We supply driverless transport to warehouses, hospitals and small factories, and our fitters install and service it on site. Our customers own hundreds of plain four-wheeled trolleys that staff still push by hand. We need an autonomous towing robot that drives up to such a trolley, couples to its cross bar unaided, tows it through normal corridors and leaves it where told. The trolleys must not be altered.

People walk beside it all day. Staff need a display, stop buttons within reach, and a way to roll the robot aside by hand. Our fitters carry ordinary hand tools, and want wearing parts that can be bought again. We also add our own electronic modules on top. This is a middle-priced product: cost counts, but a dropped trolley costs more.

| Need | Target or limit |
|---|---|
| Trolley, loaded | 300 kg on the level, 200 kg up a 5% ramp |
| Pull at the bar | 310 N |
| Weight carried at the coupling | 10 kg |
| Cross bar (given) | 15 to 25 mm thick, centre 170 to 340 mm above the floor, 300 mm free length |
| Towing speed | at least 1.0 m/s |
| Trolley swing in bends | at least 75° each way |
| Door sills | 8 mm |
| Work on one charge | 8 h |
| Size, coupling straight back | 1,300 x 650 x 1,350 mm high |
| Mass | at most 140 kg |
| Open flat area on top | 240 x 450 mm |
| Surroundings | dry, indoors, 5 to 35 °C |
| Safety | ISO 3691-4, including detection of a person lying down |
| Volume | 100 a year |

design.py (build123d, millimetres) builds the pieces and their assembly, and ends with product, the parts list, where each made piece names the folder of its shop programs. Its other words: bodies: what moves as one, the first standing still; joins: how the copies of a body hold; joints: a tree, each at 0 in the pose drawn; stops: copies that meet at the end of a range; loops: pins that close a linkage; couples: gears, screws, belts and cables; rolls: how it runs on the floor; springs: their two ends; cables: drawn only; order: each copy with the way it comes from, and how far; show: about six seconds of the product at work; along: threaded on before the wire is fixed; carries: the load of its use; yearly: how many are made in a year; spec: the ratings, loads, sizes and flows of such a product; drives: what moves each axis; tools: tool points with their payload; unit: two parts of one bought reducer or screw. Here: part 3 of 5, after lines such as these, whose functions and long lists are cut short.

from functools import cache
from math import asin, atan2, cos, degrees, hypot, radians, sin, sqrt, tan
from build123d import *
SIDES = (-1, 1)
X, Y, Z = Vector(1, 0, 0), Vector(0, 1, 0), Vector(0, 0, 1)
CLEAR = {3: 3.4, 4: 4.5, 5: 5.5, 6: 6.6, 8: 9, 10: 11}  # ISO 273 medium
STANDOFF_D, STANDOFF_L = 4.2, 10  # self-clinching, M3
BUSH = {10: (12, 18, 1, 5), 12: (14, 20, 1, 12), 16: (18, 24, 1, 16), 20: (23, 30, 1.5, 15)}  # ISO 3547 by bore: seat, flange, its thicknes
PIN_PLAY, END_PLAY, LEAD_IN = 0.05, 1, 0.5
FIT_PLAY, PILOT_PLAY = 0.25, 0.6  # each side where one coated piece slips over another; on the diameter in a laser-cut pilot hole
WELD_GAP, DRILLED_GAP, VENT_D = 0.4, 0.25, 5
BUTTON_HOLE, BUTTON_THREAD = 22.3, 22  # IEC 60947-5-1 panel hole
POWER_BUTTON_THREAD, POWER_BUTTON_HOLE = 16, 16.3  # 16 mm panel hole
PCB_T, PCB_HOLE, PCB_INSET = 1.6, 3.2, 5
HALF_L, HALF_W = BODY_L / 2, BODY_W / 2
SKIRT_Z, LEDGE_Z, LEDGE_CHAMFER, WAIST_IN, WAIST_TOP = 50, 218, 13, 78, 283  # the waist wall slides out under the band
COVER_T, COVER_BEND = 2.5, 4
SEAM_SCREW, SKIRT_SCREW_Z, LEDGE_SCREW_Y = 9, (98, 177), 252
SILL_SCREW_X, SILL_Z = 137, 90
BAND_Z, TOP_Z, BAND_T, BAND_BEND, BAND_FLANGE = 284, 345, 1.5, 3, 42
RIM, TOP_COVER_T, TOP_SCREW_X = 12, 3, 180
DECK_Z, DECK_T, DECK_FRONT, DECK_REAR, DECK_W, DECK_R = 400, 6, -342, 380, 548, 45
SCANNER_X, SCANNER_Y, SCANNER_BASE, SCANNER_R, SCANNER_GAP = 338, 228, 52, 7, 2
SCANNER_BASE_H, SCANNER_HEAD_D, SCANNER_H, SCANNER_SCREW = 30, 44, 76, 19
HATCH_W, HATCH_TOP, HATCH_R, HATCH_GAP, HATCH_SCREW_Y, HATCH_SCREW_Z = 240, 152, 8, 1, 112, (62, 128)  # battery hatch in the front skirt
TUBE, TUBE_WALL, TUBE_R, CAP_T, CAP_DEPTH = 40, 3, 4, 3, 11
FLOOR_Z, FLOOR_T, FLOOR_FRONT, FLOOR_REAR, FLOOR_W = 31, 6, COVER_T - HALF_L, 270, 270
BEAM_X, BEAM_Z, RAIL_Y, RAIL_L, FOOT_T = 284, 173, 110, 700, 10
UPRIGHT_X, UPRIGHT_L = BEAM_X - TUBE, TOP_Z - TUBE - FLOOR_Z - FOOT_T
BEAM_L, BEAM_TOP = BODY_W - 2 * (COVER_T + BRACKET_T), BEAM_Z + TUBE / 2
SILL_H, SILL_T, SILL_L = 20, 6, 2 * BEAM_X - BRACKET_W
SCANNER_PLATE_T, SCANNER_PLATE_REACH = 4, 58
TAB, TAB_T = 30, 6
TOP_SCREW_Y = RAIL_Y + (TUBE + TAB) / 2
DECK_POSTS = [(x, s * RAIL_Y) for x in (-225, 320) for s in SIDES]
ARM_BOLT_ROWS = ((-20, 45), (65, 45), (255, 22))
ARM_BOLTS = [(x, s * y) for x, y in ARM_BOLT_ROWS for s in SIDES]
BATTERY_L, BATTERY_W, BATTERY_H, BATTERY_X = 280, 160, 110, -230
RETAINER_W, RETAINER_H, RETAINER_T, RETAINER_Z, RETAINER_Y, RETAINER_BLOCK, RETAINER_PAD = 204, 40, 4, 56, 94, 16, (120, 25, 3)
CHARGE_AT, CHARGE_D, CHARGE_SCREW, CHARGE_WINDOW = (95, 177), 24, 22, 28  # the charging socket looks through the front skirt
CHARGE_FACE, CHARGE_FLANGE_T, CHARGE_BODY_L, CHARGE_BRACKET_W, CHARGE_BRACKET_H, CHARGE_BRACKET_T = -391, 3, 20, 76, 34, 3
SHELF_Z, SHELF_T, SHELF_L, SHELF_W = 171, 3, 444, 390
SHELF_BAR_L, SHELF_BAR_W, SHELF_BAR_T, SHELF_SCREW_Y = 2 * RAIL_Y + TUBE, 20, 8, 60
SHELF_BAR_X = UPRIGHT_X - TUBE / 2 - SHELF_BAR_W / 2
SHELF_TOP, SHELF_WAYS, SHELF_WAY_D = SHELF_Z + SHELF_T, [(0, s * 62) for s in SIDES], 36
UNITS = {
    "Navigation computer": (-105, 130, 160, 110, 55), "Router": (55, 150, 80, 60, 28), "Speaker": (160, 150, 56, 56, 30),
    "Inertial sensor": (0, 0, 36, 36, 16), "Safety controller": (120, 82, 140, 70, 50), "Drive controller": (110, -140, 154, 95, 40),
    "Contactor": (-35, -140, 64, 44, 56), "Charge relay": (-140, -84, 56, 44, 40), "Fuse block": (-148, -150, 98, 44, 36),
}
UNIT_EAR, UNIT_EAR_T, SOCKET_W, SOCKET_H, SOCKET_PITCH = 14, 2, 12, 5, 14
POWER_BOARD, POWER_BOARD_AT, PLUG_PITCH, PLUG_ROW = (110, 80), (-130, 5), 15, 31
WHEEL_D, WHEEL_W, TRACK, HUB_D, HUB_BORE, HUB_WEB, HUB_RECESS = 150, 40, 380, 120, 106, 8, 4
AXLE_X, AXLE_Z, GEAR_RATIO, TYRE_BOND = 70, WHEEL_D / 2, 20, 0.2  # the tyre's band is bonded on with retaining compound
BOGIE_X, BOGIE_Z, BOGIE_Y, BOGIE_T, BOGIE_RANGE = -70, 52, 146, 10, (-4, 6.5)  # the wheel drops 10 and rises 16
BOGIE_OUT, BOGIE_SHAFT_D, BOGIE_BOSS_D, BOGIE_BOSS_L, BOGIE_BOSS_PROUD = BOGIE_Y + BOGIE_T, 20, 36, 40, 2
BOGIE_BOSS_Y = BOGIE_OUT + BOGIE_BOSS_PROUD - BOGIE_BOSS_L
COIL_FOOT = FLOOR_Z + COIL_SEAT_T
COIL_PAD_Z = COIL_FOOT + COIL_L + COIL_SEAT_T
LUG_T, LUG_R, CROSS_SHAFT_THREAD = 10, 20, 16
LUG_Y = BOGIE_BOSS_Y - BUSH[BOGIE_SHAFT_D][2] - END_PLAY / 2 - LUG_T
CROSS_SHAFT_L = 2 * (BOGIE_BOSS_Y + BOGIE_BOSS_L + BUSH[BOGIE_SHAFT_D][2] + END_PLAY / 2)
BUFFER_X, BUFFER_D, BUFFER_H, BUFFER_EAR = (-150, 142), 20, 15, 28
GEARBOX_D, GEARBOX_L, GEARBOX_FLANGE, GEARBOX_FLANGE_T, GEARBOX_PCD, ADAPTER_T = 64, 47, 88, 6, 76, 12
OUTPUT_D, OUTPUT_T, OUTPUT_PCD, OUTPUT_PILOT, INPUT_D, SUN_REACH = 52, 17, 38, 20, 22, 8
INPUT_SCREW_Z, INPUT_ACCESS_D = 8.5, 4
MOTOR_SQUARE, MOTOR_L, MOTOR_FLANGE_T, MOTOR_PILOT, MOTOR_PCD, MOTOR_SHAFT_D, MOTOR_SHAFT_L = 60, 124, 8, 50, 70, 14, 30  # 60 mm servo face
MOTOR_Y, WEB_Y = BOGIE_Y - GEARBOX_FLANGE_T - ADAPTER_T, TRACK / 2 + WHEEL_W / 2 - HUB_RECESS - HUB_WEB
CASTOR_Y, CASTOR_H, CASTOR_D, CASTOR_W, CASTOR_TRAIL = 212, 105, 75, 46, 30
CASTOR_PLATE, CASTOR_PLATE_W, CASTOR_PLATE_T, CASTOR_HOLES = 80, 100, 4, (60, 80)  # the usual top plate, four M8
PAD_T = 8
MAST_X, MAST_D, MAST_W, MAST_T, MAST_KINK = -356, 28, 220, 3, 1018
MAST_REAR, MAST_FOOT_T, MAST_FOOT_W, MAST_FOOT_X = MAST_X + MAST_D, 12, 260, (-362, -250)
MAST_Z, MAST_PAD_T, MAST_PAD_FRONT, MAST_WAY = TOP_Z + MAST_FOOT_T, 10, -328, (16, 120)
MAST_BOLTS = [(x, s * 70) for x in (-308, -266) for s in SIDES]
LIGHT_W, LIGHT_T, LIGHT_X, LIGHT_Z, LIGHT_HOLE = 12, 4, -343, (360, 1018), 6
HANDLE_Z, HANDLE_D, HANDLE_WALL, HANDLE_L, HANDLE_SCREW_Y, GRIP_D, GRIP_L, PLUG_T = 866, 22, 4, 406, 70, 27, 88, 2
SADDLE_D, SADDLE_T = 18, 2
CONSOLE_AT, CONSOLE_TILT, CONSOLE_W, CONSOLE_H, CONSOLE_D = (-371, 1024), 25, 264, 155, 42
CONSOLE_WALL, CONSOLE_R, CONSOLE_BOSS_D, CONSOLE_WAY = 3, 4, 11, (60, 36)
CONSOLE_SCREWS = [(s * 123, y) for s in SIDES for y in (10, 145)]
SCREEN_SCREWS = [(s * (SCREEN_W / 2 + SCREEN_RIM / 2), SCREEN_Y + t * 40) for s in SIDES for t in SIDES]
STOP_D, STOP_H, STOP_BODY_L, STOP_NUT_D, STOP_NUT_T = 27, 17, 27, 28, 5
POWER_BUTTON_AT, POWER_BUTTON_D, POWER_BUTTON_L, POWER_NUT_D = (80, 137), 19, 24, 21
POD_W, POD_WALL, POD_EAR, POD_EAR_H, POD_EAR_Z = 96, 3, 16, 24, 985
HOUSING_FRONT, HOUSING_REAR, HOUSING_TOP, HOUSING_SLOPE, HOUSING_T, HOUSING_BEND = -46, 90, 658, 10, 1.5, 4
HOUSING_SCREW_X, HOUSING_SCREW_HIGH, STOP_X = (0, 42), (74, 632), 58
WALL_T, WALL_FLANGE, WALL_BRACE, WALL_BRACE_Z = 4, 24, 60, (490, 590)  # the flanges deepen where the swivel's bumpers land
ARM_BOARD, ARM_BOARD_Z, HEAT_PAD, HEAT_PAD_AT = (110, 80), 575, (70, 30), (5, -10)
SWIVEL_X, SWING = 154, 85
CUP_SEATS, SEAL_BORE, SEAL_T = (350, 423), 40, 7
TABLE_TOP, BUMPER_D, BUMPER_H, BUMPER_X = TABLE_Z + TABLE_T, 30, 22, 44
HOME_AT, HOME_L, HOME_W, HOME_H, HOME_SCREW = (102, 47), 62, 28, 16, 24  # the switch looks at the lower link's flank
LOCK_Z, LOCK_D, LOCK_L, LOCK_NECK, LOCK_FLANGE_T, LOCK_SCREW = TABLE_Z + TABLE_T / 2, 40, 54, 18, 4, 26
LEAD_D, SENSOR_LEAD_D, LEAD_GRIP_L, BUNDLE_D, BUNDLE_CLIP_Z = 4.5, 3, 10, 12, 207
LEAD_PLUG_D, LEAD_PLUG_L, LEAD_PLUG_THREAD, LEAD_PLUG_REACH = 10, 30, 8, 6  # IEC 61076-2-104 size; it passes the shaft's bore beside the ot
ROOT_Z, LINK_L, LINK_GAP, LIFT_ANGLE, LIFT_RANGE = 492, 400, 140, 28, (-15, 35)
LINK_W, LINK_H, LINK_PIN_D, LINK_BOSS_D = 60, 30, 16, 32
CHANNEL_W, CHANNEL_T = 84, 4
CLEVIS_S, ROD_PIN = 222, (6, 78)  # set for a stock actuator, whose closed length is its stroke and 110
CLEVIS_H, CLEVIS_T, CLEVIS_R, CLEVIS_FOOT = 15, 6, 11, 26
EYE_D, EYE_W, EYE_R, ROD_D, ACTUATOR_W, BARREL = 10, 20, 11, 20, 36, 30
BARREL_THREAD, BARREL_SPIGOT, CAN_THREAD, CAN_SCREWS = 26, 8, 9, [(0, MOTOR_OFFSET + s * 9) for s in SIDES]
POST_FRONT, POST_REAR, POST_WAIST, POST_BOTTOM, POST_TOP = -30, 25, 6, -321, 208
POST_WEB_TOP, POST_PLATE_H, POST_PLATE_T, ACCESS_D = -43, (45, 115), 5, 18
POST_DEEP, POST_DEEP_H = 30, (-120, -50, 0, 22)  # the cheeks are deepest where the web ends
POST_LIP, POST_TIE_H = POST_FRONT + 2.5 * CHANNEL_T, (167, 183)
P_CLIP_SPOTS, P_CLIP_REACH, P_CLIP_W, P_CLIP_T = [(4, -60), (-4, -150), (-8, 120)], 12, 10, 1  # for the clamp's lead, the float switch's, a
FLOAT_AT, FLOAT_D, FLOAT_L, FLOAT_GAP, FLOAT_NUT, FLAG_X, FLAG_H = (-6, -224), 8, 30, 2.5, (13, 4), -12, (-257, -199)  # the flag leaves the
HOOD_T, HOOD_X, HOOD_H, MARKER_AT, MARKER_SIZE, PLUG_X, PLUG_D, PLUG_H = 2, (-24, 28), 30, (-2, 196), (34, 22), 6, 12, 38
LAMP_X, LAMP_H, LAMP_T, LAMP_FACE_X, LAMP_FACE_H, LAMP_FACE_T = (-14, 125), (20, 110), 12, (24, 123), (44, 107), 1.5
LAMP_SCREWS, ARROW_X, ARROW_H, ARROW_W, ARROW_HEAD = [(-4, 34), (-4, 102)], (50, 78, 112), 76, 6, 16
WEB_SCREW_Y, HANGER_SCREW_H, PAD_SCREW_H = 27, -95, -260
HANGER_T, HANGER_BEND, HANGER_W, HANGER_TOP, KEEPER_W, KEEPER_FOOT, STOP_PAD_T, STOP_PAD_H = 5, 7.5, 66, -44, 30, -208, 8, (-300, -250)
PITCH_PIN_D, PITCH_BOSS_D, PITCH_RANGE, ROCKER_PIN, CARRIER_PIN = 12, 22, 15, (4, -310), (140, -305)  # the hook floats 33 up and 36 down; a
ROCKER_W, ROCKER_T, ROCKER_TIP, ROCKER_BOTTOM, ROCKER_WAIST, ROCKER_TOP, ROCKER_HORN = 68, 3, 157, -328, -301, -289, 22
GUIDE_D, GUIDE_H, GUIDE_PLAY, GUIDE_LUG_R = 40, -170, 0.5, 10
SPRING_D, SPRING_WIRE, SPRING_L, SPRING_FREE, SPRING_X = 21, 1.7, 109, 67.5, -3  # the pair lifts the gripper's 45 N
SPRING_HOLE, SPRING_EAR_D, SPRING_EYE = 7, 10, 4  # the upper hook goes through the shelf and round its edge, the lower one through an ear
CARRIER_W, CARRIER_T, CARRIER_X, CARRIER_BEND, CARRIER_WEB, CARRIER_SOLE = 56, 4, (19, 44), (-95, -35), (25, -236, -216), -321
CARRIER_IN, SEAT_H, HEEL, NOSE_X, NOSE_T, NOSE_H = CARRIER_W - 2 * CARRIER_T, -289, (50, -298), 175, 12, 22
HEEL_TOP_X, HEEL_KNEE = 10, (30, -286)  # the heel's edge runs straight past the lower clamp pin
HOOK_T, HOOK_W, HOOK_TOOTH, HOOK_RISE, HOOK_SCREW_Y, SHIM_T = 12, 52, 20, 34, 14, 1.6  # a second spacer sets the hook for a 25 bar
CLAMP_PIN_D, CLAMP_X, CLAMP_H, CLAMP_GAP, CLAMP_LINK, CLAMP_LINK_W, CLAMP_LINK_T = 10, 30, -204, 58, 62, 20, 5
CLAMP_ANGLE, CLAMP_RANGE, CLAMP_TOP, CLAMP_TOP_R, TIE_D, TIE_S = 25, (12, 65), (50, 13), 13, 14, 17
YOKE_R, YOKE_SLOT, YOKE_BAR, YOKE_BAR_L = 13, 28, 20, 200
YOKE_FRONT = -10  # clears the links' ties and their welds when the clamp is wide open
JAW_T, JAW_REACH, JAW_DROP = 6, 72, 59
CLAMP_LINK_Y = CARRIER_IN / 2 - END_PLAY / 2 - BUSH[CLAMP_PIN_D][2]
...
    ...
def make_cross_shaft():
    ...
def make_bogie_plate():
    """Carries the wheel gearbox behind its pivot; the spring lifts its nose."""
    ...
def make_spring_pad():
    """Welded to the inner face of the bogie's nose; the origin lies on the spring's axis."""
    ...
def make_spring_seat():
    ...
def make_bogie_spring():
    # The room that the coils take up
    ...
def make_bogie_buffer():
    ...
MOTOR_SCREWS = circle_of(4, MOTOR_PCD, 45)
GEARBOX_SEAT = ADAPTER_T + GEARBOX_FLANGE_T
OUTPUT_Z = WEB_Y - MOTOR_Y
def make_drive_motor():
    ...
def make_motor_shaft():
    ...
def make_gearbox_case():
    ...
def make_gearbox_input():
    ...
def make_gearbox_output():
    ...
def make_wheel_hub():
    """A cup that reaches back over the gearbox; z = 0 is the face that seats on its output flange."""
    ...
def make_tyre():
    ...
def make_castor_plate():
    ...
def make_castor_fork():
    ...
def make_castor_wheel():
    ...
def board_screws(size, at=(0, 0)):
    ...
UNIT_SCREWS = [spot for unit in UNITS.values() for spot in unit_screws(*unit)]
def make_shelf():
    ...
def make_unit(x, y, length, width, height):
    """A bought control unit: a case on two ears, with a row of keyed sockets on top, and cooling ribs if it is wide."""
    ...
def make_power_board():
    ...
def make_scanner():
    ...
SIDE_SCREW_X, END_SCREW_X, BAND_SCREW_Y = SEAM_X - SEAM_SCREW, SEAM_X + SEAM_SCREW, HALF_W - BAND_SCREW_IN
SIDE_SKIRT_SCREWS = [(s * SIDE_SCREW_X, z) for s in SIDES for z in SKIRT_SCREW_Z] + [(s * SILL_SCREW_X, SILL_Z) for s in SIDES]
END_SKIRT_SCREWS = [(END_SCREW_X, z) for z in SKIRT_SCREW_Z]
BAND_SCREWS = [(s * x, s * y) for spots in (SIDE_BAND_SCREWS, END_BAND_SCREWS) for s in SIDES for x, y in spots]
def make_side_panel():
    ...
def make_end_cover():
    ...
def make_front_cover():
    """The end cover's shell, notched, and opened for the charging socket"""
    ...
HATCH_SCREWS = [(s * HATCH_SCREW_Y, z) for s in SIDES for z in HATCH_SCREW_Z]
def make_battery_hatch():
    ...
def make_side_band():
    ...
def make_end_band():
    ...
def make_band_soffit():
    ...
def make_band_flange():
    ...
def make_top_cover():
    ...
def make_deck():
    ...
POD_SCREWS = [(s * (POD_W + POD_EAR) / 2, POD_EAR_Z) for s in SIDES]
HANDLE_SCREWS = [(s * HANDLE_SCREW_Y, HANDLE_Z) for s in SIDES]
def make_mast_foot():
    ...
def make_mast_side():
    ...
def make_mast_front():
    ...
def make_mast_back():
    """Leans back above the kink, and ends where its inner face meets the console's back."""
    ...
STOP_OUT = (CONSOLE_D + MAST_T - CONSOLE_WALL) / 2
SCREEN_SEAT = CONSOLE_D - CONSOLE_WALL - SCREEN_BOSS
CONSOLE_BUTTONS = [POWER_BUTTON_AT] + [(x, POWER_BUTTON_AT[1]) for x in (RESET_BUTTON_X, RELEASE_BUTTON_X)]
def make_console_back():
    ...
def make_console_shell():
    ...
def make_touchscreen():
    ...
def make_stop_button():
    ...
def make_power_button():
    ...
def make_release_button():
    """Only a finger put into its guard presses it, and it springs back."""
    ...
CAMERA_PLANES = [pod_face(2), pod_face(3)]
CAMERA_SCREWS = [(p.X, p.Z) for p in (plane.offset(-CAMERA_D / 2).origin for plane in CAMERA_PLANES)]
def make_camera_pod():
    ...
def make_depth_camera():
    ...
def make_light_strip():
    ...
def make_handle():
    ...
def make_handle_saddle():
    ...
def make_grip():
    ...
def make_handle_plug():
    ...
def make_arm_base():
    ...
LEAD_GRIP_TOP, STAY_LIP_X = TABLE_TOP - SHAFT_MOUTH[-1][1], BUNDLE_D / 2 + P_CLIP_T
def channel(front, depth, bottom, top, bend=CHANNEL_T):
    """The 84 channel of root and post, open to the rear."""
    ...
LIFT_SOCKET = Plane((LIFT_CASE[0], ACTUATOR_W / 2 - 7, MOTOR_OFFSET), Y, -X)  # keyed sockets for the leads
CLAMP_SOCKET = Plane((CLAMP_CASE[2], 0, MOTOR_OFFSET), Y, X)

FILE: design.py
def make_actuator_rod(stations, closed):
    """The origin is the rod's eye."""
    with BuildPart() as rod:
        extrude(discs([(0, 0)], ROD_D - 0.02, Plane.YZ), amount=stations[1] - BARREL_SPIGOT - closed)
        extrude(discs([(0, 0)], 2 * EYE_R, Plane.XZ), amount=EYE_W / 2, both=True)
        drill([(0, 0)], EYE_D, Plane.XZ)
    return rod.part


# ================================================================ post; its origin, and the gripper's, is the lower link's outer pin
WEB_IN, CHANNEL_IN = POST_FRONT + CHANNEL_T, CHANNEL_W - 2 * CHANNEL_T
WEB_SCREWS = [(s * WEB_SCREW_Y, h) for h in (HANGER_SCREW_H, PAD_SCREW_H) for s in SIDES]
SPRING_HEAD, SPRING_Y = HANGER_TOP - HANGER_T, (CARRIER_W - CARRIER_T) / 2
SPRING_FOOT, SPRINGS, GUIDE_X = SPRING_HEAD - SPRING_L, [(SPRING_X, s * SPRING_Y) for s in SIDES], WEB_IN + GUIDE_D / 2
KEEPER_X = WEB_IN + GUIDE_D + GUIDE_PLAY


def make_post():
    (waist, low, high, shoulder), pin_h = POST_DEEP_H, ROCKER_PIN[1]
    cheek = [(POST_FRONT, POST_BOTTOM), (POST_DEEP, POST_BOTTOM, 10), (POST_DEEP, pin_h + 16, 10), (POST_WAIST, pin_h + 38, 15), (POST_WAIST, waist, 40), (POST_DEEP, low, 40),
             (POST_DEEP, high, 20), (POST_REAR, shoulder, 20), (POST_REAR, POST_TOP, 3), (POST_LIP, POST_TOP, 3), (POST_LIP, POST_WEB_TOP, 2), (POST_FRONT, POST_WEB_TOP)]
    with BuildPart() as post:
        channel(POST_FRONT, POST_DEEP - POST_FRONT, POST_BOTTOM, POST_TOP)
        extrude(outline(cheek, Plane.XZ), amount=CHANNEL_W, both=True, mode=Mode.INTERSECT)
        drill([(0, 0), (0, LINK_GAP)], LINK_PIN_D, Plane.XZ)
        drill([ROCKER_PIN], PITCH_PIN_D, Plane.XZ)
        drill([MARKER_AT], CLEAR[5], Plane.XZ)
        drill([ROD_PIN], ACCESS_D, across(CHANNEL_IN / 2), CHANNEL_T)  # way in for the rod's pin
        drill(LAMP_SCREWS + P_CLIP_SPOTS, 4, across(CHANNEL_IN / 2), CHANNEL_T)
        drill([FLOAT_AT], CLEAR[FLOAT_D], across(CHANNEL_IN / 2), CHANNEL_T)
        drill(WEB_SCREWS, CLEAR[5], Plane.YZ)
    return post.part


def make_post_plate():
    with BuildPart() as plate:
        extrude(rectangle(-CHANNEL_IN / 2, CHANNEL_IN / 2, *POST_PLATE_H, Plane.YZ.offset(ROD_PIN[0] + CLEVIS_H)), amount=POST_PLATE_T)
    return plate.part


def make_post_tie():
    """Joins the cheeks between the upper link and the hood."""
    with BuildPart() as tie:
        extrude(rectangle(-CHANNEL_IN / 2, CHANNEL_IN / 2, *POST_TIE_H, Plane.YZ.offset(POST_LIP)), amount=CHANNEL_T)
    return tie.part


def make_float_switch():
    """z = 0 is the face that senses."""
    with BuildPart() as switch:
        extrude(discs([(0, 0)], FLOAT_D), amount=FLOAT_L)
    return switch.part


def make_switch_nut():
    key, t = FLOAT_NUT
    with BuildPart() as nut:
        with BuildSketch():
            RegularPolygon(key / 2, 6, major_radius=False)
        extrude(amount=t)
        drill([(0, 0)], FLOAT_D)
    return nut.part


HOOD_TOP, HOOD_HALF, MARKER_HALF = POST_TOP + 2 * HOOD_T, CHANNEL_W / 2 + HOOD_T, CHANNEL_IN / 2 - FIT_PLAY


def make_camera_hood():
    """Its legs spring over the post's cheeks."""
    half, foot = HOOD_HALF, HOOD_TOP - HOOD_H
    with BuildPart() as hood:
        extrude(bent([(half, foot), (half, HOOD_TOP), (-half, HOOD_TOP), (-half, foot)], HOOD_T, HOOD_T, Plane.YZ.offset(HOOD_X[0])), amount=HOOD_X[1] - HOOD_X[0])
        drill([MARKER_AT], CLEAR[5], Plane.XZ)
        drill([(PLUG_X, 0)], PLUG_D + 4)
    return hood.part


MARKER_TOP = MARKER_AT[1] + MARKER_SIZE[1] / 2


def make_marker_camera():
    (x, h), (depth, height) = MARKER_AT, MARKER_SIZE
    with BuildPart() as camera:
        extrude(rectangle(x - depth / 2, x + depth / 2 + 4, h - height / 2, h + height / 2, Plane.XZ, 3), amount=MARKER_HALF, both=True)
        extrude(discs([(0, h)], 14, Plane.YZ.offset(x + depth / 2)), amount=9)  # lens
        drill([(PLUG_X, 0)], PLUG_D, level(MARKER_TOP), 8)
        for s in SIDES:
            drill([(0, 0)], 5, Plane((x, s * MARKER_HALF, h), z_dir=s * Y), 9)
    return camera.part


PLUG_HEAD = (12, 14, PLUG_H)


def make_camera_plug():
    with BuildPart() as plug:
        turned([(0, -7), (PLUG_D / 2, -7), (PLUG_D / 2, 0), (PLUG_D / 2 + 1, 0), (PLUG_D / 2 + 1, 12), (4, 12), (4, PLUG_H - 14), (0, PLUG_H - 14)])
        extrude(outline([(-4, PLUG_H - 16), (4, PLUG_H - 20), (PLUG_HEAD[0] + 4, PLUG_H - 4), (PLUG_HEAD[0] - 4, PLUG_H + 2)], Plane.XZ), amount=5, both=True)
        extrude(discs([(PLUG_HEAD[0], PLUG_H)], 18, Plane.XZ), amount=PLUG_HEAD[1], both=True)
    return plug.part


# The signal lamp on the post's far cheek: a case, a dark face, and the lit lens in it
LAMP_PLANE = across(CHANNEL_W / 2)


def lamp_face():
    return rectangle(*LAMP_FACE_X, *LAMP_FACE_H, LAMP_PLANE)


def lamp_lens():
    (start, bar, tip), half = ARROW_X, (LAMP_FACE_H[1] - LAMP_FACE_H[0]) / 2 - 3
    edge = [(start, half), (bar, half), (bar, ARROW_W / 2), (tip - ARROW_HEAD, ARROW_W / 2), (tip - ARROW_HEAD, ARROW_HEAD / 2)]
    return outline([(x, ARROW_H + h) for x, h in edge + [(tip, 0)] + [(x, -h) for x, h in reversed(edge)]], LAMP_PLANE)


def make_lamp_case():
    with BuildPart() as case:
        extrude(rectangle(*LAMP_X, *LAMP_H, LAMP_PLANE, 2), amount=-LAMP_T)
        extrude(lamp_face(), amount=-LAMP_FACE_T, mode=Mode.SUBTRACT)
        drill(LAMP_SCREWS, CLEAR[4], Plane.XZ)
    return case.part


def make_lamp_face():
    with BuildPart() as face:
        extrude(lamp_face(), amount=-LAMP_FACE_T)
        extrude(lamp_lens(), amount=-LAMP_FACE_T, mode=Mode.SUBTRACT)
    return face.part


def make_lamp_lens():
    with BuildPart() as lens:
        extrude(lamp_lens(), amount=-LAMP_FACE_T)
    return lens.part

def make_spring_hanger():
    """An angle: its shelf carries the springs and the keeper."""
    shoulder = SPRING_X + SPRING_D / 2
    line = [(KEEPER_X, HANGER_TOP), (WEB_IN, HANGER_TOP), (WEB_IN, HANGER_SCREW_H - 8)]
    plan = [(WEB_IN, HANGER_W / 2), (shoulder, HANGER_W / 2, 3), (shoulder, KEEPER_W / 2, 3), (KEEPER_X, KEEPER_W / 2)]
    with BuildPart() as hanger:
        extrude(bent(line, HANGER_T, HANGER_BEND, Plane.XZ), amount=HANGER_W / 2, both=True)
        extrude(outline(mirrored(plan)), amount=KEEPER_FOOT, dir=Z, mode=Mode.INTERSECT)
        drill(WEB_SCREWS[:2], 5, Plane.YZ)
        drill(SPRINGS, SPRING_HOLE)
    return hanger.part


def make_guide_keeper():
    """The guide wheel runs between it and the post's web."""
    with BuildPart() as keeper:
        extrude(rectangle(-KEEPER_W / 2, KEEPER_W / 2, KEEPER_FOOT, HANGER_TOP, Plane.YZ.offset(KEEPER_X)), amount=HANGER_T)
    return keeper.part


def make_stop_pad():
    with BuildPart() as pad:
        extrude(rectangle(-ROCKER_W / 2, ROCKER_W / 2, *STOP_PAD_H, Plane.YZ.offset(WEB_IN)), amount=STOP_PAD_T)
        drill(WEB_SCREWS[2:], 5, Plane.YZ)
    return pad.part


# ================================================================ gripper
# It hangs on two springs with the rocker level, so that the hook follows the trolley's bar over sills and crests.
# The guide wheel keeps the carrier upright, and its soft tyre lets it pitch by 2 degrees. Near either end of the float
# the carrier's flag leaves the switch in the post, and the robot halts before the arm bears the trolley's weight.
def on_rocker(x, h, tilt):
    """The point of the rocker that comes to (x, h) when it has turned up by that angle."""
    arm = (Rot(0, tilt, 0) * Pos(x - ROCKER_PIN[0], 0, h - ROCKER_PIN[1])).position
    return ROCKER_PIN[0] + arm.X, ROCKER_PIN[1] + arm.Z


def make_rocker():
    """Right down, its tails lie flat under the stop pad; right up, its horns lie flat on the pad's face."""
    half, face, low, front, (pin_x, _) = ROCKER_W / 2, WEB_IN + STOP_PAD_T, STOP_PAD_H[0], WEB_IN + 6, ROCKER_PIN
    horn = [on_rocker(face, h, PITCH_RANGE) for h in (low + ROCKER_HORN, low)]
    tail = [on_rocker(x, low, -PITCH_RANGE) for x in (face + 4, WEB_IN + 2.5)]
    top = horn[0][1]
    cheek = [(front, ROCKER_BOTTOM), (ROCKER_TIP, ROCKER_BOTTOM), (ROCKER_TIP, ROCKER_TOP, 12), (HEEL[0] + 20, ROCKER_TOP, 20), (HEEL[0], ROCKER_WAIST, 20), (pin_x + 6, ROCKER_WAIST, 6),
             (pin_x - 7, top, 3), *horn, *tail, (front, ROCKER_BOTTOM + 3 * ROCKER_T)]
    with BuildPart() as rocker:
        extrude(bent([(-half, top), (-half, ROCKER_BOTTOM), (half, ROCKER_BOTTOM), (half, top)], ROCKER_T, ROCKER_T, Plane.YZ), amount=ROCKER_TIP, both=True)
        extrude(outline(cheek, Plane.XZ), amount=ROCKER_W, both=True, mode=Mode.INTERSECT)
        drill([ROCKER_PIN], PITCH_BOSS_D + DRILLED_GAP, Plane.XZ)
        drill([CARRIER_PIN], PITCH_PIN_D, Plane.XZ)
    return rocker.part


def make_return_spring():
    # The room that the coils and their two hooks take up
    return make_ring(SPRING_D - 2 * SPRING_WIRE, SPRING_D, SPRING_L)


def make_guide_wheel():
    with BuildPart() as wheel:
        turned([(SPACER_BORE / 2, -EYE_W / 2), (GUIDE_D / 2, -EYE_W / 2, 2), (GUIDE_D / 2, EYE_W / 2, 2), (SPACER_BORE / 2, EYE_W / 2)])
    return wheel.part


CLAMP_PINS = [(CLAMP_X, CLAMP_H), (CLAMP_X, CLAMP_H - CLAMP_GAP)]
HOOK_SCREWS = [(s * HOOK_SCREW_Y, SEAT_H - NOSE_H / 2) for s in SIDES]
HOOK_FACE = NOSE_X + SHIM_T


def make_carrier_cheek():
    """Its heel is cut away to pass the rocker's boss, and its neck stands back from the post's plate."""
    (front, rear), (eye_x, eye_h), (low, high), (pin_x, _), r = CARRIER_X, CLAMP_TOP, CARRIER_BEND, CARRIER_PIN, CLAMP_TOP_R
    lug_x, lug_foot = GUIDE_X - GUIDE_LUG_R, GUIDE_H - GUIDE_LUG_R
    sole = [(*HEEL_KNEE, 15), (*HEEL, 15), (pin_x - 12, CARRIER_SOLE, 20), (pin_x + 12, CARRIER_SOLE, 20), (NOSE_X, SEAT_H - NOSE_H)]
    back = [(NOSE_X, SEAT_H), (pin_x - 20, SEAT_H, 20), (rear + 32, SEAT_H + 12, 15), (rear, SEAT_H + 42, 15), (rear, low - 10, 30), (eye_x + r, high - 10, 30), (eye_x + r, eye_h + r, r - 1)]
    neck = [(eye_x - r, eye_h + r, r - 1), (eye_x - r, high, 30), (front, low, 30)]
    lug = [(front, SPRING_FOOT - 2, 4), (lug_x, SPRING_FOOT - 2, 2), (lug_x, lug_foot, GUIDE_LUG_R), (front, lug_foot, 4)]
    flag = [(front, FLAG_H[1], 4), (FLAG_X, FLAG_H[1], 2), (FLAG_X, FLAG_H[0], 2), (HEEL_TOP_X, FLAG_H[0], 10)]
    ear = [(SPRING_X, SPRING_FOOT - 1)]
    with BuildPart() as cheek:
        extrude(outline(sole + back + neck + lug + flag, Plane.XZ), amount=CARRIER_T / 2, both=True)
        extrude(discs(ear, SPRING_EAR_D, Plane.XZ), amount=CARRIER_T / 2, both=True)
        drill(ear, SPRING_EYE, Plane.XZ)
        drill(CLAMP_PINS + [CLAMP_TOP, (GUIDE_X, GUIDE_H)], CLAMP_PIN_D, Plane.XZ)
        drill([CARRIER_PIN], PITCH_BOSS_D + WELD_GAP, Plane.XZ)
    return cheek.part


def make_carrier_web():
    with BuildPart() as web:
        extrude(rectangle(-CARRIER_IN / 2, CARRIER_IN / 2, *CARRIER_WEB[1:], Plane.YZ.offset(CARRIER_WEB[0])), amount=CARRIER_T)
    return web.part


def make_carrier_nose():
    with BuildPart() as nose:
        extrude(rectangle(-CARRIER_IN / 2, CARRIER_IN / 2, SEAT_H - NOSE_H, SEAT_H, Plane.YZ.offset(NOSE_X)), amount=-NOSE_T)
        drill(HOOK_SCREWS, 8, Plane.YZ)
    return nose.part


def make_hook():
    """Lies flat: x across, y up from the bar's seat, z = 0 the face that grips."""
    half, tooth = HOOK_W / 2, HOOK_TOOTH / 2
    edge = [(half, -NOSE_H, 4), (half, 0, 4), (tooth + 2, 0, 6), (tooth - 3, HOOK_RISE, 5)]
    with BuildPart() as hook:
        extrude(outline(edge + [(-p[0], *p[1:]) for p in reversed(edge)]), amount=HOOK_T)
        drill([(y, h - SEAT_H) for y, h in HOOK_SCREWS], CLEAR[8])
    return hook.part


def make_clamp_link():
    with BuildPart() as link:
        with BuildSketch(Plane.XZ):
            SlotCenterToCenter(CLAMP_LINK, CLAMP_LINK_W)
        extrude(amount=CLAMP_LINK_T / 2, both=True)
        drill([(s * CLAMP_LINK / 2, 0) for s in SIDES], BUSH[CLAMP_PIN_D][0], Plane.XZ)
    return link.part


TIE_L = 2 * (CLAMP_LINK_Y - CLAMP_LINK_T)


def make_clamp_link_tie():
    with BuildPart() as tie:
        extrude(discs([(0, 0)], TIE_D, Plane.XZ), amount=TIE_L / 2, both=True)
    return tie.part


# The yoke's origin is its upper pin.
def make_yoke_block():
    with BuildPart() as block:
        extrude(outline([(YOKE_FRONT, YOKE_R, 8), (YOKE_FRONT, -CLAMP_GAP - YOKE_R, 8), (YOKE_R, -CLAMP_GAP - YOKE_R), (YOKE_R, YOKE_R, 8)], Plane.XZ), amount=YOKE_W / 2, both=True)
        extrude(centred(3 * YOKE_R, EYE_W + END_PLAY, level(YOKE_R)), amount=-YOKE_SLOT, mode=Mode.SUBTRACT)
        drill([(0, 0), (0, -CLAMP_GAP)], CLAMP_PIN_D, Plane.XZ)
    return block.part


def make_yoke_bar():
    with BuildPart() as bar:
        Box(YOKE_BAR_L, YOKE_BAR, YOKE_BAR)
    return bar.part


def make_yoke_jaw():
    h = YOKE_BAR_AT[1]
    front, top, foot = YOKE_R - 4, h + YOKE_BAR / 2 + 4, -CLAMP_GAP - JAW_DROP
    with BuildPart() as jaw:
        extrude(outline([(front, top), (front, h - YOKE_BAR / 2 - 4), (JAW_REACH - 14, foot), (JAW_REACH, foot), (JAW_REACH, top)], Plane.XZ, 3), amount=JAW_T / 2, both=True)
    return jaw.part


# ================================================================ test gear on the deck
MODULE_SCREWS = [(MODULE_AT[0], MODULE_AT[1] + s * MODULE_SCREW) for s in SIDES]


def make_test_board():
    with BuildPart() as plank:
        extrude(rectangle(0, PLANK_L, -PLANK_W / 2, PLANK_W / 2), amount=PLANK_T)
        extrude(centred(2 * PLANK_SLOT_L, PLANK_SLOT_W, Plane((0, PLANK_SLOT_Y, 0)), 4), amount=PLANK_T, mode=Mode.SUBTRACT)
        drill([PLANK_HOLE], PLANK_HOLE_D)
        drill(MODULE_SCREWS, 2, level(PLANK_T), PLANK_T - 3)
    return plank.part


def make_test_module():
    with BuildPart() as module:
        extrude(centred(MODULE_L, MODULE_W, radius=2), amount=3)
        with Locations((0, 0, 7)), GridLocations(22, 26, 3, 3):
            Box(16, 19, 8)  # relays
        with Locations((0, 44, 9)):
            Box(MODULE_L - 10, 9, 12)  # terminals
        drill([(0, s * MODULE_SCREW) for s in SIDES], CLEAR[3])
    return module.part


CONVERTER_REAR = PLANK_TOE - CONVERTER_H / tan(radians(PLANK_TILT))


def make_test_converter():
    length, width, height = CONVERTER_PLUG
    with BuildPart() as converter:
        extrude(rectangle(-CONVERTER_L, 0, -CONVERTER_W / 2, CONVERTER_W / 2, radius=2), amount=CONVERTER_H)
        drill([(-CONVERTER_L / 2, height / 2 + 2)], length, across(-CONVERTER_W / 2), 6)  # socket
    return converter.part


def make_test_plug():
    d, length, grip = CONVERTER_PLUG
    with BuildPart() as plug:
        turned([(0, -6), (d / 2, -6), (d / 2, 0), (grip / 2, 0), (grip / 2, length - 12), (d / 2, length, 2), (0, length)])
    return plug.part


PACK_TERMINALS = [(14 - PACK_L / 2, s * 30) for s in SIDES]


def make_test_battery():
    with BuildPart() as pack:
        extrude(centred(PACK_L, PACK_W, radius=4), amount=PACK_H)
        fillet(pack.edges().group_by(Axis.Z)[-1], 2)
        extrude(discs(PACK_TERMINALS, 12, level(PACK_H)), amount=10)
    return pack.part


# ================================================================ the trolley: x along it from its handle
TROLLEY_WHEELS = [(x, s * TROLLEY_WHEEL_Y) for x in TROLLEY_WHEEL_X for s in SIDES]
WEIGHTS = [(WEIGHT_X + k * WEIGHT_PITCH, s * (WEIGHT_W / 2 + 2)) for k in range(3) for s in SIDES]


def make_trolley_platform():
    under, axle = PLATFORM_Z - PLATFORM_T, TROLLEY_WHEEL_D / 2
    with BuildPart() as platform:
        extrude(rectangle(*PLATFORM_X, -PLATFORM_W / 2, PLATFORM_W / 2, level(PLATFORM_Z), 30), amount=-PLATFORM_T)
        fillet(platform.edges().group_by(Axis.Z)[-1], 5)
        extrude(rectangle(PLATFORM_X[0] + 16, -20, -100, 100, level(PLATFORM_Z), 6), amount=-10, mode=Mode.SUBTRACT)
        for x, y in TROLLEY_WHEELS:
            extrude(discs([(x - 10, y)], 64, level(under)), amount=axle * 2 + 8 - under)
            for s in SIDES:
                extrude(outline([(x - 34, 2 * axle + 10), (x - 10, axle - 12, 6), (x + 12, axle - 12, 6), (x + 14, 2 * axle + 10)], across(y + s * 17)), amount=1.5, both=True)
            extrude(discs([(x, axle)], 10, across(y)), amount=TROLLEY_AXLE_L / 2, both=True)
    return platform.part


def make_trolley_wheel():
    r = TROLLEY_WHEEL_D / 2 - 15
    with BuildPart() as wheel:
        turned([(5, -15), (12, -15), (12, -8), (r - 4, -8), (r - 4, -14), (r, -14), (r, 14), (r - 4, 14), (r - 4, 8), (12, 8), (12, 15), (5, 15)])
    return wheel.part


def make_trolley_tyre():
    r = TROLLEY_WHEEL_D / 2
    with BuildPart() as tyre:
        turned([(r - 15, -15), (r, -15, 7), (r, 15, 7), (r - 15, 15)])
    return tyre.part


def make_trolley_handle():
    half, leg = HOOP_W / 2, [(0, PLATFORM_Z), (0, HOOP_KINK), (-HOOP_LEAN, HOOP_TOP)]
    with BuildPart() as handle:
        with BuildLine():
            FilletPolyline(*[(x, -half, z) for x, z in leg], *[(x, half, z) for x, z in reversed(leg)], radius=HOOP_R)
        with BuildSketch(Plane((0, -half, PLATFORM_Z))):
            Circle(HOOP_D / 2)
        sweep()
        extrude(discs([(0, TOW_BAR_Z), (0, MID_BAR_Z)], TOW_BAR_D, Plane.XZ), amount=half, both=True)
        extrude(discs([(0, k * half / 2) for k in (-1, 0, 1)], RAILING, level(TOW_BAR_Z)), amount=MID_BAR_Z - TOW_BAR_Z)
    return handle.part


def make_trolley_hinge():
    with BuildPart() as hinge:
        extrude(outline([(-28, 0), (28, 0), (16, 40, 6), (-16, 40, 6)], Plane.XZ), amount=16, both=True)
        drill([(0, 0)], HOOP_D)
    return hinge.part


def make_trolley_bolt():
    """The domed head of a castor's, hinge's or axle's bolt."""
    with BuildPart() as head:
        turned([(0, 0), (TROLLEY_BOLT_D / 2, 0), (TROLLEY_BOLT_D / 2, 4, 3), (0, 4)])
    return head.part


def make_trolley_mat():
    with BuildPart() as mat:
        extrude(rectangle(WEIGHT_X - WEIGHT_L / 2 - 14, PLATFORM_X[1] - 18, 8 - PLATFORM_W / 2, PLATFORM_W / 2 - 8, radius=10), amount=MAT_T)
    return mat.part


def make_test_weight():
    with BuildPart() as weight:
        extrude(centred(WEIGHT_L, WEIGHT_W, radius=5), amount=WEIGHT_H)
        chamfer(weight.edges().group_by(Axis.Z)[-1], 3)
        extrude(centred(2 * WEIGHT_L, WEIGHT_W - 50, level(WEIGHT_H)), amount=-60, mode=Mode.SUBTRACT)
        extrude(discs([(0, WEIGHT_H - 16)], 24, Plane.XZ), amount=WEIGHT_W / 2 - 20, both=True)
    return weight.part


# ================================================================ where things stand
def seat(point, way):
    """A place whose z points that way: a screw's head, a nut's body, a bush's flange."""
    return Location(Plane(Vector(point), z_dir=way))


def on_side(s, x=0, y=0, z=0):
    """A place on the right side (s = 1), or the same turned half round for the left."""
    return Pos(x, y, z) * Rot(0, 0, 0 if s > 0 else 180)


def aim(start, end):
    return Pos(start) * Rot(0, -degrees(atan2(end.Z - start.Z, end.X - start.X)), 0)


ALONG_Y, ALONG_Z, FLIP, TURN = Rot(-90, 0, 0), Rot(0, -90, 0), Rot(180, 0, 0), Rot(0, 0, 90)


def pin_at(point, kind, head=-1):
    return on_side(-head, *point) * Pos(0, -PINS[kind][1] / 2, 0) * ALONG_Y


def clip_at(point, kind, opening=0, head=-1):
    return pin_at(point, kind, head) * Pos(0, 0, pin_sizes(*PINS[kind])[0]) * Rot(0, 0, opening)


def bushes_at(point, length):
    return [seat(point + Y * s * length / 2, s * Y) for s in SIDES]


DRIVES = [Location(Plane((AXLE_X, s * MOTOR_Y, AXLE_Z), -X, s * Y)) for s in SIDES]
BOGIE_PIVOTS = [Vector(BOGIE_X, s * (BOGIE_BOSS_Y + BOGIE_BOSS_L / 2), BOGIE_Z) for s in SIDES]
CASTORS = [on_side(x, x, y) for x, y in corners(BEAM_X, CASTOR_Y)]
SCANNERS = [on_side(-s, s * SCANNER_X, s * SCANNER_Y, BEAM_TOP) for s in SIDES]
POWER_BOARD_Z, ARM_BOARD_X = SHELF_Z + STANDOFF_L, HOUSING_REAR - STANDOFF_L
POWER_BOARD_PLACE, ARM_BOARD_PLACE = Pos(*POWER_BOARD_AT, POWER_BOARD_Z), Location(Plane((ARM_BOARD_X, 0, ARM_BOARD_Z), -Y, -X))
FOAMS = [Plane((BATTERY_X, s * BATTERY_W / 2, FLOOR_Z + BATTERY_H / 2), X, s * Y) for s in SIDES] + [Plane((BATTERY_X, 0, FLOOR_Z + BATTERY_H), X, Z)]
CONSOLE_OUT, CONSOLE_UP = polar(1, 180 - CONSOLE_TILT), polar(1, 90 - CONSOLE_TILT)
CONSOLE = Location(Plane((CONSOLE_AT[0], 0, CONSOLE_AT[1]), -Y, CONSOLE_OUT))
STOP_BUTTONS = [CONSOLE * seat((0, CONSOLE_H, STOP_OUT), Y), Pos(STOP_X, 0, HOUSING_TOP)]
BUTTONS = POWER_BUTTON, RESET_BUTTON, RELEASE_BUTTON = [CONSOLE * Pos(x, y, CONSOLE_D) for x, y in CONSOLE_BUTTONS]
BREAKER = Location(Plane((-BEAM_X - TUBE / 2, 0, BEAM_Z), -Y, -X))
CHARGE = Location(Plane((CHARGE_FACE, *CHARGE_AT), Y, -X))
HANDLE_X = MAST_REAR + SADDLE_T + HANDLE_D / 2
SWIVEL, HOME, LOCK = Pos(SWIVEL_X, 0, 0), Pos(SWIVEL_X + HOME_AT[0], HOME_AT[1], TABLE_TOP), Location(Plane((HOUSING_REAR - WALL_T, 0, LOCK_Z), Y, X))
BUNDLE_CLIP = SWIVEL * Location(Plane((STAY_LIP_X, P_CLIP_REACH, BUNDLE_CLIP_Z), Y, -X))
CUPS = [SWIVEL * Pos(0, 0, CUP_SEATS[0]) * FLIP, SWIVEL * Pos(0, 0, CUP_SEATS[1])]

ROOT_AT = Vector(SWIVEL_X, 0, ROOT_Z)
POST_AT = ROOT_AT + polar(LINK_L, LIFT_ANGLE)
LINK_PINS = [ROOT_AT, POST_AT, ROOT_AT + Z * LINK_GAP, POST_AT + Z * LINK_GAP]
LOWER, UPPER, POST = aim(*LINK_PINS[:2]), aim(*LINK_PINS[2:]), Pos(POST_AT)


def on_post(x, h, y=0):
    return POST_AT + Vector(x, y, h)


def on_link(s, y, up):
    return (LOWER * Pos(s, y, up)).position


LIFT_EYES = [on_link(CLEVIS_S, 0, LINK_H / 2 + CLEVIS_H), on_post(*ROD_PIN)]
ROCKER_AT, CARRIER_AT, GUIDE_AT = on_post(*ROCKER_PIN), on_post(*CARRIER_PIN), on_post(GUIDE_X, GUIDE_H)
CLAMP_ROOTS = [on_post(*pin) for pin in CLAMP_PINS]
YOKE_PINS = [root + polar(CLAMP_LINK, CLAMP_ANGLE) for root in CLAMP_ROOTS]
CLAMP_EYES = [on_post(*CLAMP_TOP), YOKE_PINS[0]]
CARRIER_PINS = CLAMP_ROOTS + [CLAMP_EYES[0], GUIDE_AT]
P_CLIPS = [Location(Plane(on_post(*spot, CHANNEL_W / 2), X, Y)) for spot in P_CLIP_SPOTS]
CAMERA_JOINT = P_CLIPS[2] * seat((-P_CLIP_REACH, -P_CLIP_W, LEAD_PLUG_D / 2 + P_CLIP_T), Y)
FLOAT_SWITCH = seat(on_post(*FLOAT_AT, CARRIER_W / 2 + FLOAT_GAP), Y)
LIFT, CLAMP, YOKE = aim(*LIFT_EYES), aim(*CLAMP_EYES), Pos(YOKE_PINS[0])
LEAD_PLUGS = [LIFT * Location(LIFT_SOCKET), CLAMP * Location(CLAMP_SOCKET), CAMERA_JOINT]
LIFT_OUT, CLAMP_OUT = LIFT_EYES[1] - LIFT_EYES[0], CLAMP_EYES[1] - CLAMP_EYES[0]
CLAMP_LINKS = [aim(a, b) for a, b in zip(CLAMP_ROOTS, YOKE_PINS)]
PLANK = Pos(PLANK_TOE, 0, DECK_Z) * Rot(0, PLANK_TILT, 0) * Pos(-PLANK_L, 0, 0)
TEST_PLUG = seat((CONVERTER_REAR - CONVERTER_L / 2, CONVERTER_Y - CONVERTER_W / 2, DECK_Z + CONVERTER_PLUG[2] / 2 + 2), -Y)
TROLLEY = Pos(*TROLLEY_AT) * Rot(0, 0, TROLLEY_TURN)

if __name__ == "__main__":
    cap, button = cache(make_cap_screw), cache(make_button_screw)
    bush, clip, clinch, ring = cache(make_bush), cache(make_e_clip), cache(make_clinch_nut), cache(make_ring)

    def each(piece, places):
        return [place * piece for place in places]

    assembly = Compound(children=[
        *each(make_upright(), [Pos(x, y, FLOOR_Z + FOOT_T + UPRIGHT_L / 2) * ALONG_Z for x, y in corners(UPRIGHT_X, RAIL_Y)]),  # Upright
        *each(make_upright_foot(), [Pos(x, y, FLOOR_Z) for x, y in corners(UPRIGHT_X, RAIL_Y)]),  # Upright foot
        *each(make_cross_beam(), [Pos(s * BEAM_X, 0, BEAM_Z) * TURN for s in SIDES]),  # Cross beam
        *each(make_top_rail(), [Pos(0, s * RAIL_Y, TOP_Z - TUBE / 2) for s in SIDES]),  # Top rail
        *each(make_cover_tab(), [Pos(x, y, TOP_Z - TAB_T) for x, y in corners(TOP_SCREW_X, TOP_SCREW_Y)]),  # Cover tab
        *each(make_cross_tube(), [Pos(x, 0, TOP_Z - TUBE / 2) * TURN for x, _ in ARM_BOLT_ROWS]),  # Cross tube
        Pos(0, 0, TOP_Z - MAST_PAD_T) * make_mast_pad(),  # Mast pad-1
        *each(make_deck_post(), [Pos(x, y, TOP_Z) for x, y in DECK_POSTS]),  # Deck post
        *each(make_arm_post(), [Pos(x, y, TOP_Z) for x, y in ARM_BOLTS]),  # Arm post
        *each(make_shelf_bar(), [Pos(s * SHELF_BAR_X, 0, SHELF_Z - SHELF_BAR_T / 2) for s in SIDES]),  # Shelf bar
        *each(make_castor_riser(), [Pos(x, y, BEAM_Z - TUBE) * TURN for x, y in corners(BEAM_X, CASTOR_Y)]),  # Castor riser
        *each(make_castor_pad(), [Pos(x, y, CASTOR_H) for x, y in corners(BEAM_X, CASTOR_Y)]),  # Castor pad
        CHARGE * make_charge_bracket(),  # Charge bracket-1
        *each(make_cover_bracket(), [on_side(y, x) for x, y in corners(BEAM_X, 1)]),  # Cover bracket
        *each(make_sill(), [Pos(0, s * (HALF_W - COVER_T - SILL_T / 2), SILL_Z) for s in SIDES]),  # Sill
        *each(make_scanner_plate(), SCANNERS),  # Scanner plate
        *each(make_tube_cap(), [Pos(s * RAIL_L / 2, t * RAIL_Y, TOP_Z - TUBE / 2) * Rot(0, s * 90, 0) for s, t in corners(1, 1)]),  # Tube cap
        *each(make_tube_cap(), [Pos(x, y + s * CASTOR_PLATE / 2, BEAM_Z - TUBE) * Rot(-s * 90, 0, 0) for s in SIDES for x, y in corners(BEAM_X, CASTOR_Y)]),  # Tube cap

        Pos(0, 0, FLOOR_Z - FLOOR_T) * make_floor_plate(),  # Floor plate-1
        *each(button(10, 16), [seat((x, y, FLOOR_Z - FLOOR_T), -Z) for x, y in corners(UPRIGHT_X, RAIL_Y)]),  # Floor screw, thread lock
        Pos(BATTERY_X, 0, FLOOR_Z) * make_battery_box(),  # Battery box-1
        *each(make_hatch_strip(), [Pos(FLOOR_FRONT, s * HATCH_W / 2, STRIP_Z) * Rot(90 - 90 * s, 0, 0) for s in SIDES]),  # Hatch strip
        Pos(BATTERY_X, 0, FLOOR_Z) * make_battery(),  # Battery-1
        *each(make_battery_foam(), [Location(plane) for plane in FOAMS]),  # Battery foam
        *each(make_retainer_block(), [Pos(RETAINER_X + RETAINER_BLOCK / 2, s * RETAINER_Y, RETAINER_Z) for s in SIDES]),  # Retainer block
        Pos(RETAINER_X, 0, RETAINER_Z) * make_battery_retainer(),  # Battery retainer-1
        Pos(RETAINER_X, 0, RETAINER_Z) * make_retainer_pad(),  # Retainer pad-1
        *each(cap(5, 16), [seat((RETAINER_X - RETAINER_T, s * RETAINER_Y, RETAINER_Z), -X) for s in SIDES]),  # Retainer screw, thread lock
        *each(make_shaft_lug(), [Pos(BOGIE_X, s * (LUG_Y + LUG_T / 2), BOGIE_Z) for s in SIDES]),  # Shaft lug
        Pos(BOGIE_X, 0, BOGIE_Z) * ALONG_Y * make_cross_shaft(),  # Cross shaft-1
        *each(make_set_screw(6, 10), [Pos(BOGIE_X, s * (LUG_Y + LUG_T / 2), BOGIE_Z + (BOGIE_SHAFT_D - PIN_PLAY) / 2 + 10) for s in SIDES]),  # Shaft set screw, thread lock
        *each(ring(10.5, 30, 2.5), [seat((BOGIE_X, s * CROSS_SHAFT_L / 2, BOGIE_Z), s * Y) for s in SIDES]),  # Shaft washer
        *each(button(10, 16), [seat((BOGIE_X, s * (CROSS_SHAFT_L / 2 + 2.5), BOGIE_Z), s * Y) for s in SIDES]),  # Shaft end screw, thread lock
        *each(make_bogie_buffer(), [Pos(x, s * BUFFER_Y, FLOOR_Z) for s in SIDES for x in BUFFER_X]),  # Bogie buffer

        *each(make_bogie_plate(), [Pos(0, s * BUFFER_Y, 0) for s in SIDES]),  # Bogie plate
        *each(make_bogie_boss(), [Pos(pivot) * ALONG_Y for pivot in BOGIE_PIVOTS]),  # Bogie boss
        *each(make_spring_pad(), [on_side(y, x, y, COIL_PAD_Z) for x, y in COILS]),  # Spring pad
        *each(make_bogie_spring(), [Pos(x, y, COIL_FOOT) for x, y in COILS]),  # Bogie spring
        *each(make_spring_seat(), [seat((x, y, z), way) for z, way in ((FLOOR_Z, Z), (COIL_PAD_Z, -Z)) for x, y in COILS]),  # Spring seat
        *each(button(8, 20), [seat((x, y, z), way) for z, way in ((FLOOR_Z - FLOOR_T, -Z), (COIL_PAD_Z + PAD_T, Z)) for x, y in COILS]),  # Seat screw, thread lock

        *each(bush(BOGIE_SHAFT_D), [place for pivot in BOGIE_PIVOTS for place in bushes_at(pivot, BOGIE_BOSS_L)]),  # Bogie bush
        *each(make_drive_motor(), DRIVES),  # Drive motor
        *each(make_motor_shaft(), DRIVES),  # Motor shaft
        *each(make_gearbox_case(), DRIVES),  # Gearbox case
        *each(make_gearbox_input(), DRIVES),  # Gearbox input
        *each(make_gearbox_output(), DRIVES),  # Gearbox output
        *each(make_set_screw(3, 4), [drive * seat((0, -MOTOR_SHAFT_D / 2 - 4, INPUT_SCREW_Z), -Y) for drive in DRIVES]),  # Input screw, thread lock
        *each(cap(5, 16), [drive * Pos(x, y, -MOTOR_FLANGE_T) * FLIP for drive in DRIVES for x, y in MOTOR_SCREWS]),  # Motor screw, thread lock
        *each(cap(5, 16), [drive * Pos(x, y, GEARBOX_SEAT + BOGIE_T) for drive in DRIVES for x, y in circle_of(4, GEARBOX_PCD)]),  # Gearbox screw, thread lock
        *each(make_wheel_hub(), [drive * Pos(0, 0, OUTPUT_Z) for drive in DRIVES]),  # Wheel hub
        *each(cap(6, 16), [drive * Pos(x, y, OUTPUT_Z + HUB_WEB) for drive in DRIVES for x, y in circle_of(6, OUTPUT_PCD)]),  # Hub screw, thread lock
        *each(make_tyre(), [drive * Pos(0, 0, TRACK / 2 - MOTOR_Y) for drive in DRIVES]),  # Tyre
        *each(make_castor_plate(), CASTORS),  # Castor plate
        *each(make_castor_fork(), CASTORS),  # Castor fork
        *each(make_castor_wheel(), [castor * Pos(CASTOR_TRAIL, 0, CASTOR_D / 2) * ALONG_Y for castor in CASTORS]),  # Castor wheel
        *each(cap(8, 12), [castor * Pos(x, y, CASTOR_H - CASTOR_PLATE_T) * FLIP for castor in CASTORS for x, y in CASTOR_SCREWS]),  # Castor screw, thread lock

        Pos(0, 0, SHELF_Z) * make_shelf(),  # Shelf-1
        *each(button(5, 10), [Pos(x, y, SHELF_TOP) for x, y in corners(SHELF_BAR_X, SHELF_SCREW_Y)]),  # Shelf screw
        *each(clinch(4), [seat((x, y, SHELF_Z), -Z) for x, y in UNIT_SCREWS]),  # Shelf nut
        *each(button(4, 8), [Pos(x, y, SHELF_TOP + UNIT_EAR_T) for x, y in UNIT_SCREWS]),  # Unit screw
        Pos(*UNITS["Navigation computer"][:2], SHELF_TOP) * make_unit(*UNITS["Navigation computer"]),  # Navigation computer-1
        Pos(*UNITS["Router"][:2], SHELF_TOP) * make_unit(*UNITS["Router"]),  # Router-1
        Pos(*UNITS["Speaker"][:2], SHELF_TOP) * make_unit(*UNITS["Speaker"]),  # Speaker-1
        Pos(*UNITS["Inertial sensor"][:2], SHELF_TOP) * make_unit(*UNITS["Inertial sensor"]),  # Inertial sensor-1
        Pos(*UNITS["Safety controller"][:2], SHELF_TOP) * make_unit(*UNITS["Safety controller"]),  # Safety controller-1
        Pos(*UNITS["Drive controller"][:2], SHELF_TOP) * make_unit(*UNITS["Drive controller"]),  # Drive controller-1
        Pos(*UNITS["Contactor"][:2], SHELF_TOP) * make_unit(*UNITS["Contactor"]),  # Contactor-1
        Pos(*UNITS["Charge relay"][:2], SHELF_TOP) * make_unit(*UNITS["Charge relay"]),  # Charge relay-1
        Pos(*UNITS["Fuse block"][:2], SHELF_TOP) * make_unit(*UNITS["Fuse block"]),  # Fuse block-1
        BREAKER * make_breaker(),  # Breaker-1
        *each(button(4, 8), [BREAKER * Pos(x, y, UNIT_EAR_T) for x, y in BREAKER_SCREWS]),  # Breaker screw
        CHARGE * make_charge_socket(),  # Charge socket-1
        *each(button(4, 8), [CHARGE * Pos(x, y, CHARGE_FLANGE_T) for x, y in CHARGE_SCREWS]),  # Socket screw
        POWER_BOARD_PLACE * make_power_board(),  # Power board-1
        *each(ring(3, STANDOFF_D, STANDOFF_L), [Pos(x, y, SHELF_Z) for x, y in board_screws(POWER_BOARD, POWER_BOARD_AT)]),  # Standoff
        *each(cap(3, 8), [Pos(x, y, POWER_BOARD_Z + PCB_T) for x, y in board_screws(POWER_BOARD, POWER_BOARD_AT)]),  # Board screw

        *each(make_side_panel(), [on_side(s) for s in SIDES]),  # Side panel
        on_side(-1) * make_front_cover(),  # Front cover-1
        on_side(1) * make_end_cover(),  # End cover-1
        Pos() * make_battery_hatch(),  # Battery hatch-1
        *each(button(4, 8), [seat((-HALF_L, y, z), -X) for y, z in HATCH_SCREWS]),  # Hatch screw
        *each(button(4, 8), [seat((x, s * HALF_W, z), s * Y) for s in SIDES for x, z in SIDE_SKIRT_SCREWS + [(e * x, z) for e in SIDES for x, z in END_SKIRT_SCREWS]]),  # Skirt screw
        *each(button(4, 8), [Pos(*spot, LEDGE_Z) for x in (SIDE_SCREW_X, END_SCREW_X) for spot in corners(x, LEDGE_SCREW_Y)]),  # Ledge screw
        *each(make_scanner(), [place * Pos(0, 0, SCANNER_PLATE_T) for place in SCANNERS]),  # Safety scanner
        *each(cap(4, 35), [place * Pos(x, y, SCANNER_PLATE_T + SCANNER_BASE_H) for place in SCANNERS for x, y in SCANNER_SCREWS]),  # Scanner screw
        Pos(0, 0, TOP_Z) * make_top_cover(),  # Top cover-1
        *each(button(5, 8), [Pos(x, y, TOP_Z + TOP_COVER_T) for x, y in corners(TOP_SCREW_X, TOP_SCREW_Y)]),  # Top cover screw
        *each(make_side_band(), [on_side(s) for s in SIDES]),  # Side band
        *each(make_end_band(), [on_side(s) for s in SIDES]),  # End band
        *each(make_band_flange(), [on_side(s) for s in SIDES]),  # Band flange
        *each(make_band_soffit(), [on_side(s) for s in SIDES]),  # Band soffit
        *each(clinch(4), [seat((x, y, TOP_Z - BAND_T), -Z) for x, y in BAND_SCREWS]),  # Band nut
        *each(button(4, 8), [Pos(x, y, TOP_Z + TOP_COVER_T) for x, y in BAND_SCREWS]),  # Band screw
        Pos(0, 0, DECK_Z) * make_deck(),  # Deck-1
        *each(make_countersunk_screw(6, 20), [Pos(x, y, DECK_Z) for x, y in DECK_POSTS]),  # Deck screw

        Pos(0, 0, TOP_Z) * make_mast_foot(),  # Mast foot-1
        *each(cap(8, 20), [Pos(x, y, MAST_Z) for x, y in MAST_BOLTS]),  # Mast screw, thread lock
        *each(make_mast_side(), [Pos(0, s * (MAST_W - MAST_T) / 2, 0) for s in SIDES]),  # Mast side
        Pos() * make_mast_front(),  # Mast front-1
        Pos() * make_mast_back(),  # Mast back-1
        *each(clinch(4), [seat((MAST_X + MAST_T, y, z), X) for y, z in POD_SCREWS]),  # Mast nut
        *each(button(4, 10), [seat((MAST_X - POD_WALL, y, z), -X) for y, z in POD_SCREWS]),  # Fitting screw
        Pos() * make_camera_pod(),  # Camera pod-1
        *each(make_depth_camera(), [Location(plane) for plane in CAMERA_PLANES]),  # Depth camera
        *each(button(3, 8), [seat((x, s * POD_W / 2, z), s * Y) for s in SIDES for x, z in CAMERA_SCREWS]),  # Camera screw
        *each(make_light_strip(), [on_side(s, LIGHT_X, s * MAST_W / 2, LIGHT_Z[0]) for s in SIDES]),  # Light strip
        Pos(HANDLE_X, 0, HANDLE_Z) * make_handle(),  # Handle-1
        *each(clinch(6), [seat((MAST_REAR - MAST_T, y, z), -X) for y, z in HANDLE_SCREWS]),  # Handle nut
        *each(make_handle_saddle(), [Pos(MAST_REAR, y, z) * Rot(0, 90, 0) for y, z in HANDLE_SCREWS]),  # Handle saddle
        *each(button(6, 35), [seat((HANDLE_X + HANDLE_D / 2, y, z), X) for y, z in HANDLE_SCREWS]),  # Handle screw
        *each(make_grip(), [seat((HANDLE_X, s * (HANDLE_L / 2 - GRIP_L), HANDLE_Z), s * Y) for s in SIDES]),  # Grip
        *each(make_handle_plug(), [seat((HANDLE_X, s * HANDLE_L / 2, HANDLE_Z), s * Y) for s in SIDES]),  # Handle plug
        CONSOLE * make_console_back(),  # Console back-1
        CONSOLE * make_console_shell(),  # Console shell-1
        CONSOLE * make_touchscreen(),  # Touchscreen-1
        *each(make_tapping_screw(2.9, 9.5), [CONSOLE * Pos(x, y, SCREEN_SEAT - 1.5) * FLIP for x, y in SCREEN_SCREWS]),  # Screen screw
        *each(make_insert(), [CONSOLE * Pos(x, y, MAST_T) * FLIP for x, y in CONSOLE_SCREWS]),  # Console insert
        *each(button(4, 10), [CONSOLE * Pos(x, y, 0) * FLIP for x, y in CONSOLE_SCREWS]),  # Console screw
        *each(make_stop_button(), STOP_BUTTONS),  # Emergency stop button
        *each(ring(BUTTON_THREAD, STOP_NUT_D, STOP_NUT_T), [place * Pos(0, 0, -wall - STOP_NUT_T) for place, wall in zip(STOP_BUTTONS, (CONSOLE_WALL, HOUSING_T))]),  # Button nut
        POWER_BUTTON * make_power_button(),  # Power button-1
        RESET_BUTTON * make_power_button(),  # Reset button-1
        RELEASE_BUTTON * make_release_button(),  # Brake release button-1
        *each(ring(POWER_BUTTON_THREAD, POWER_NUT_D, STOP_NUT_T), [place * Pos(0, 0, -CONSOLE_WALL - STOP_NUT_T) for place in BUTTONS]),  # Power button nut

        Pos() * make_arm_base(),  # Arm base-1
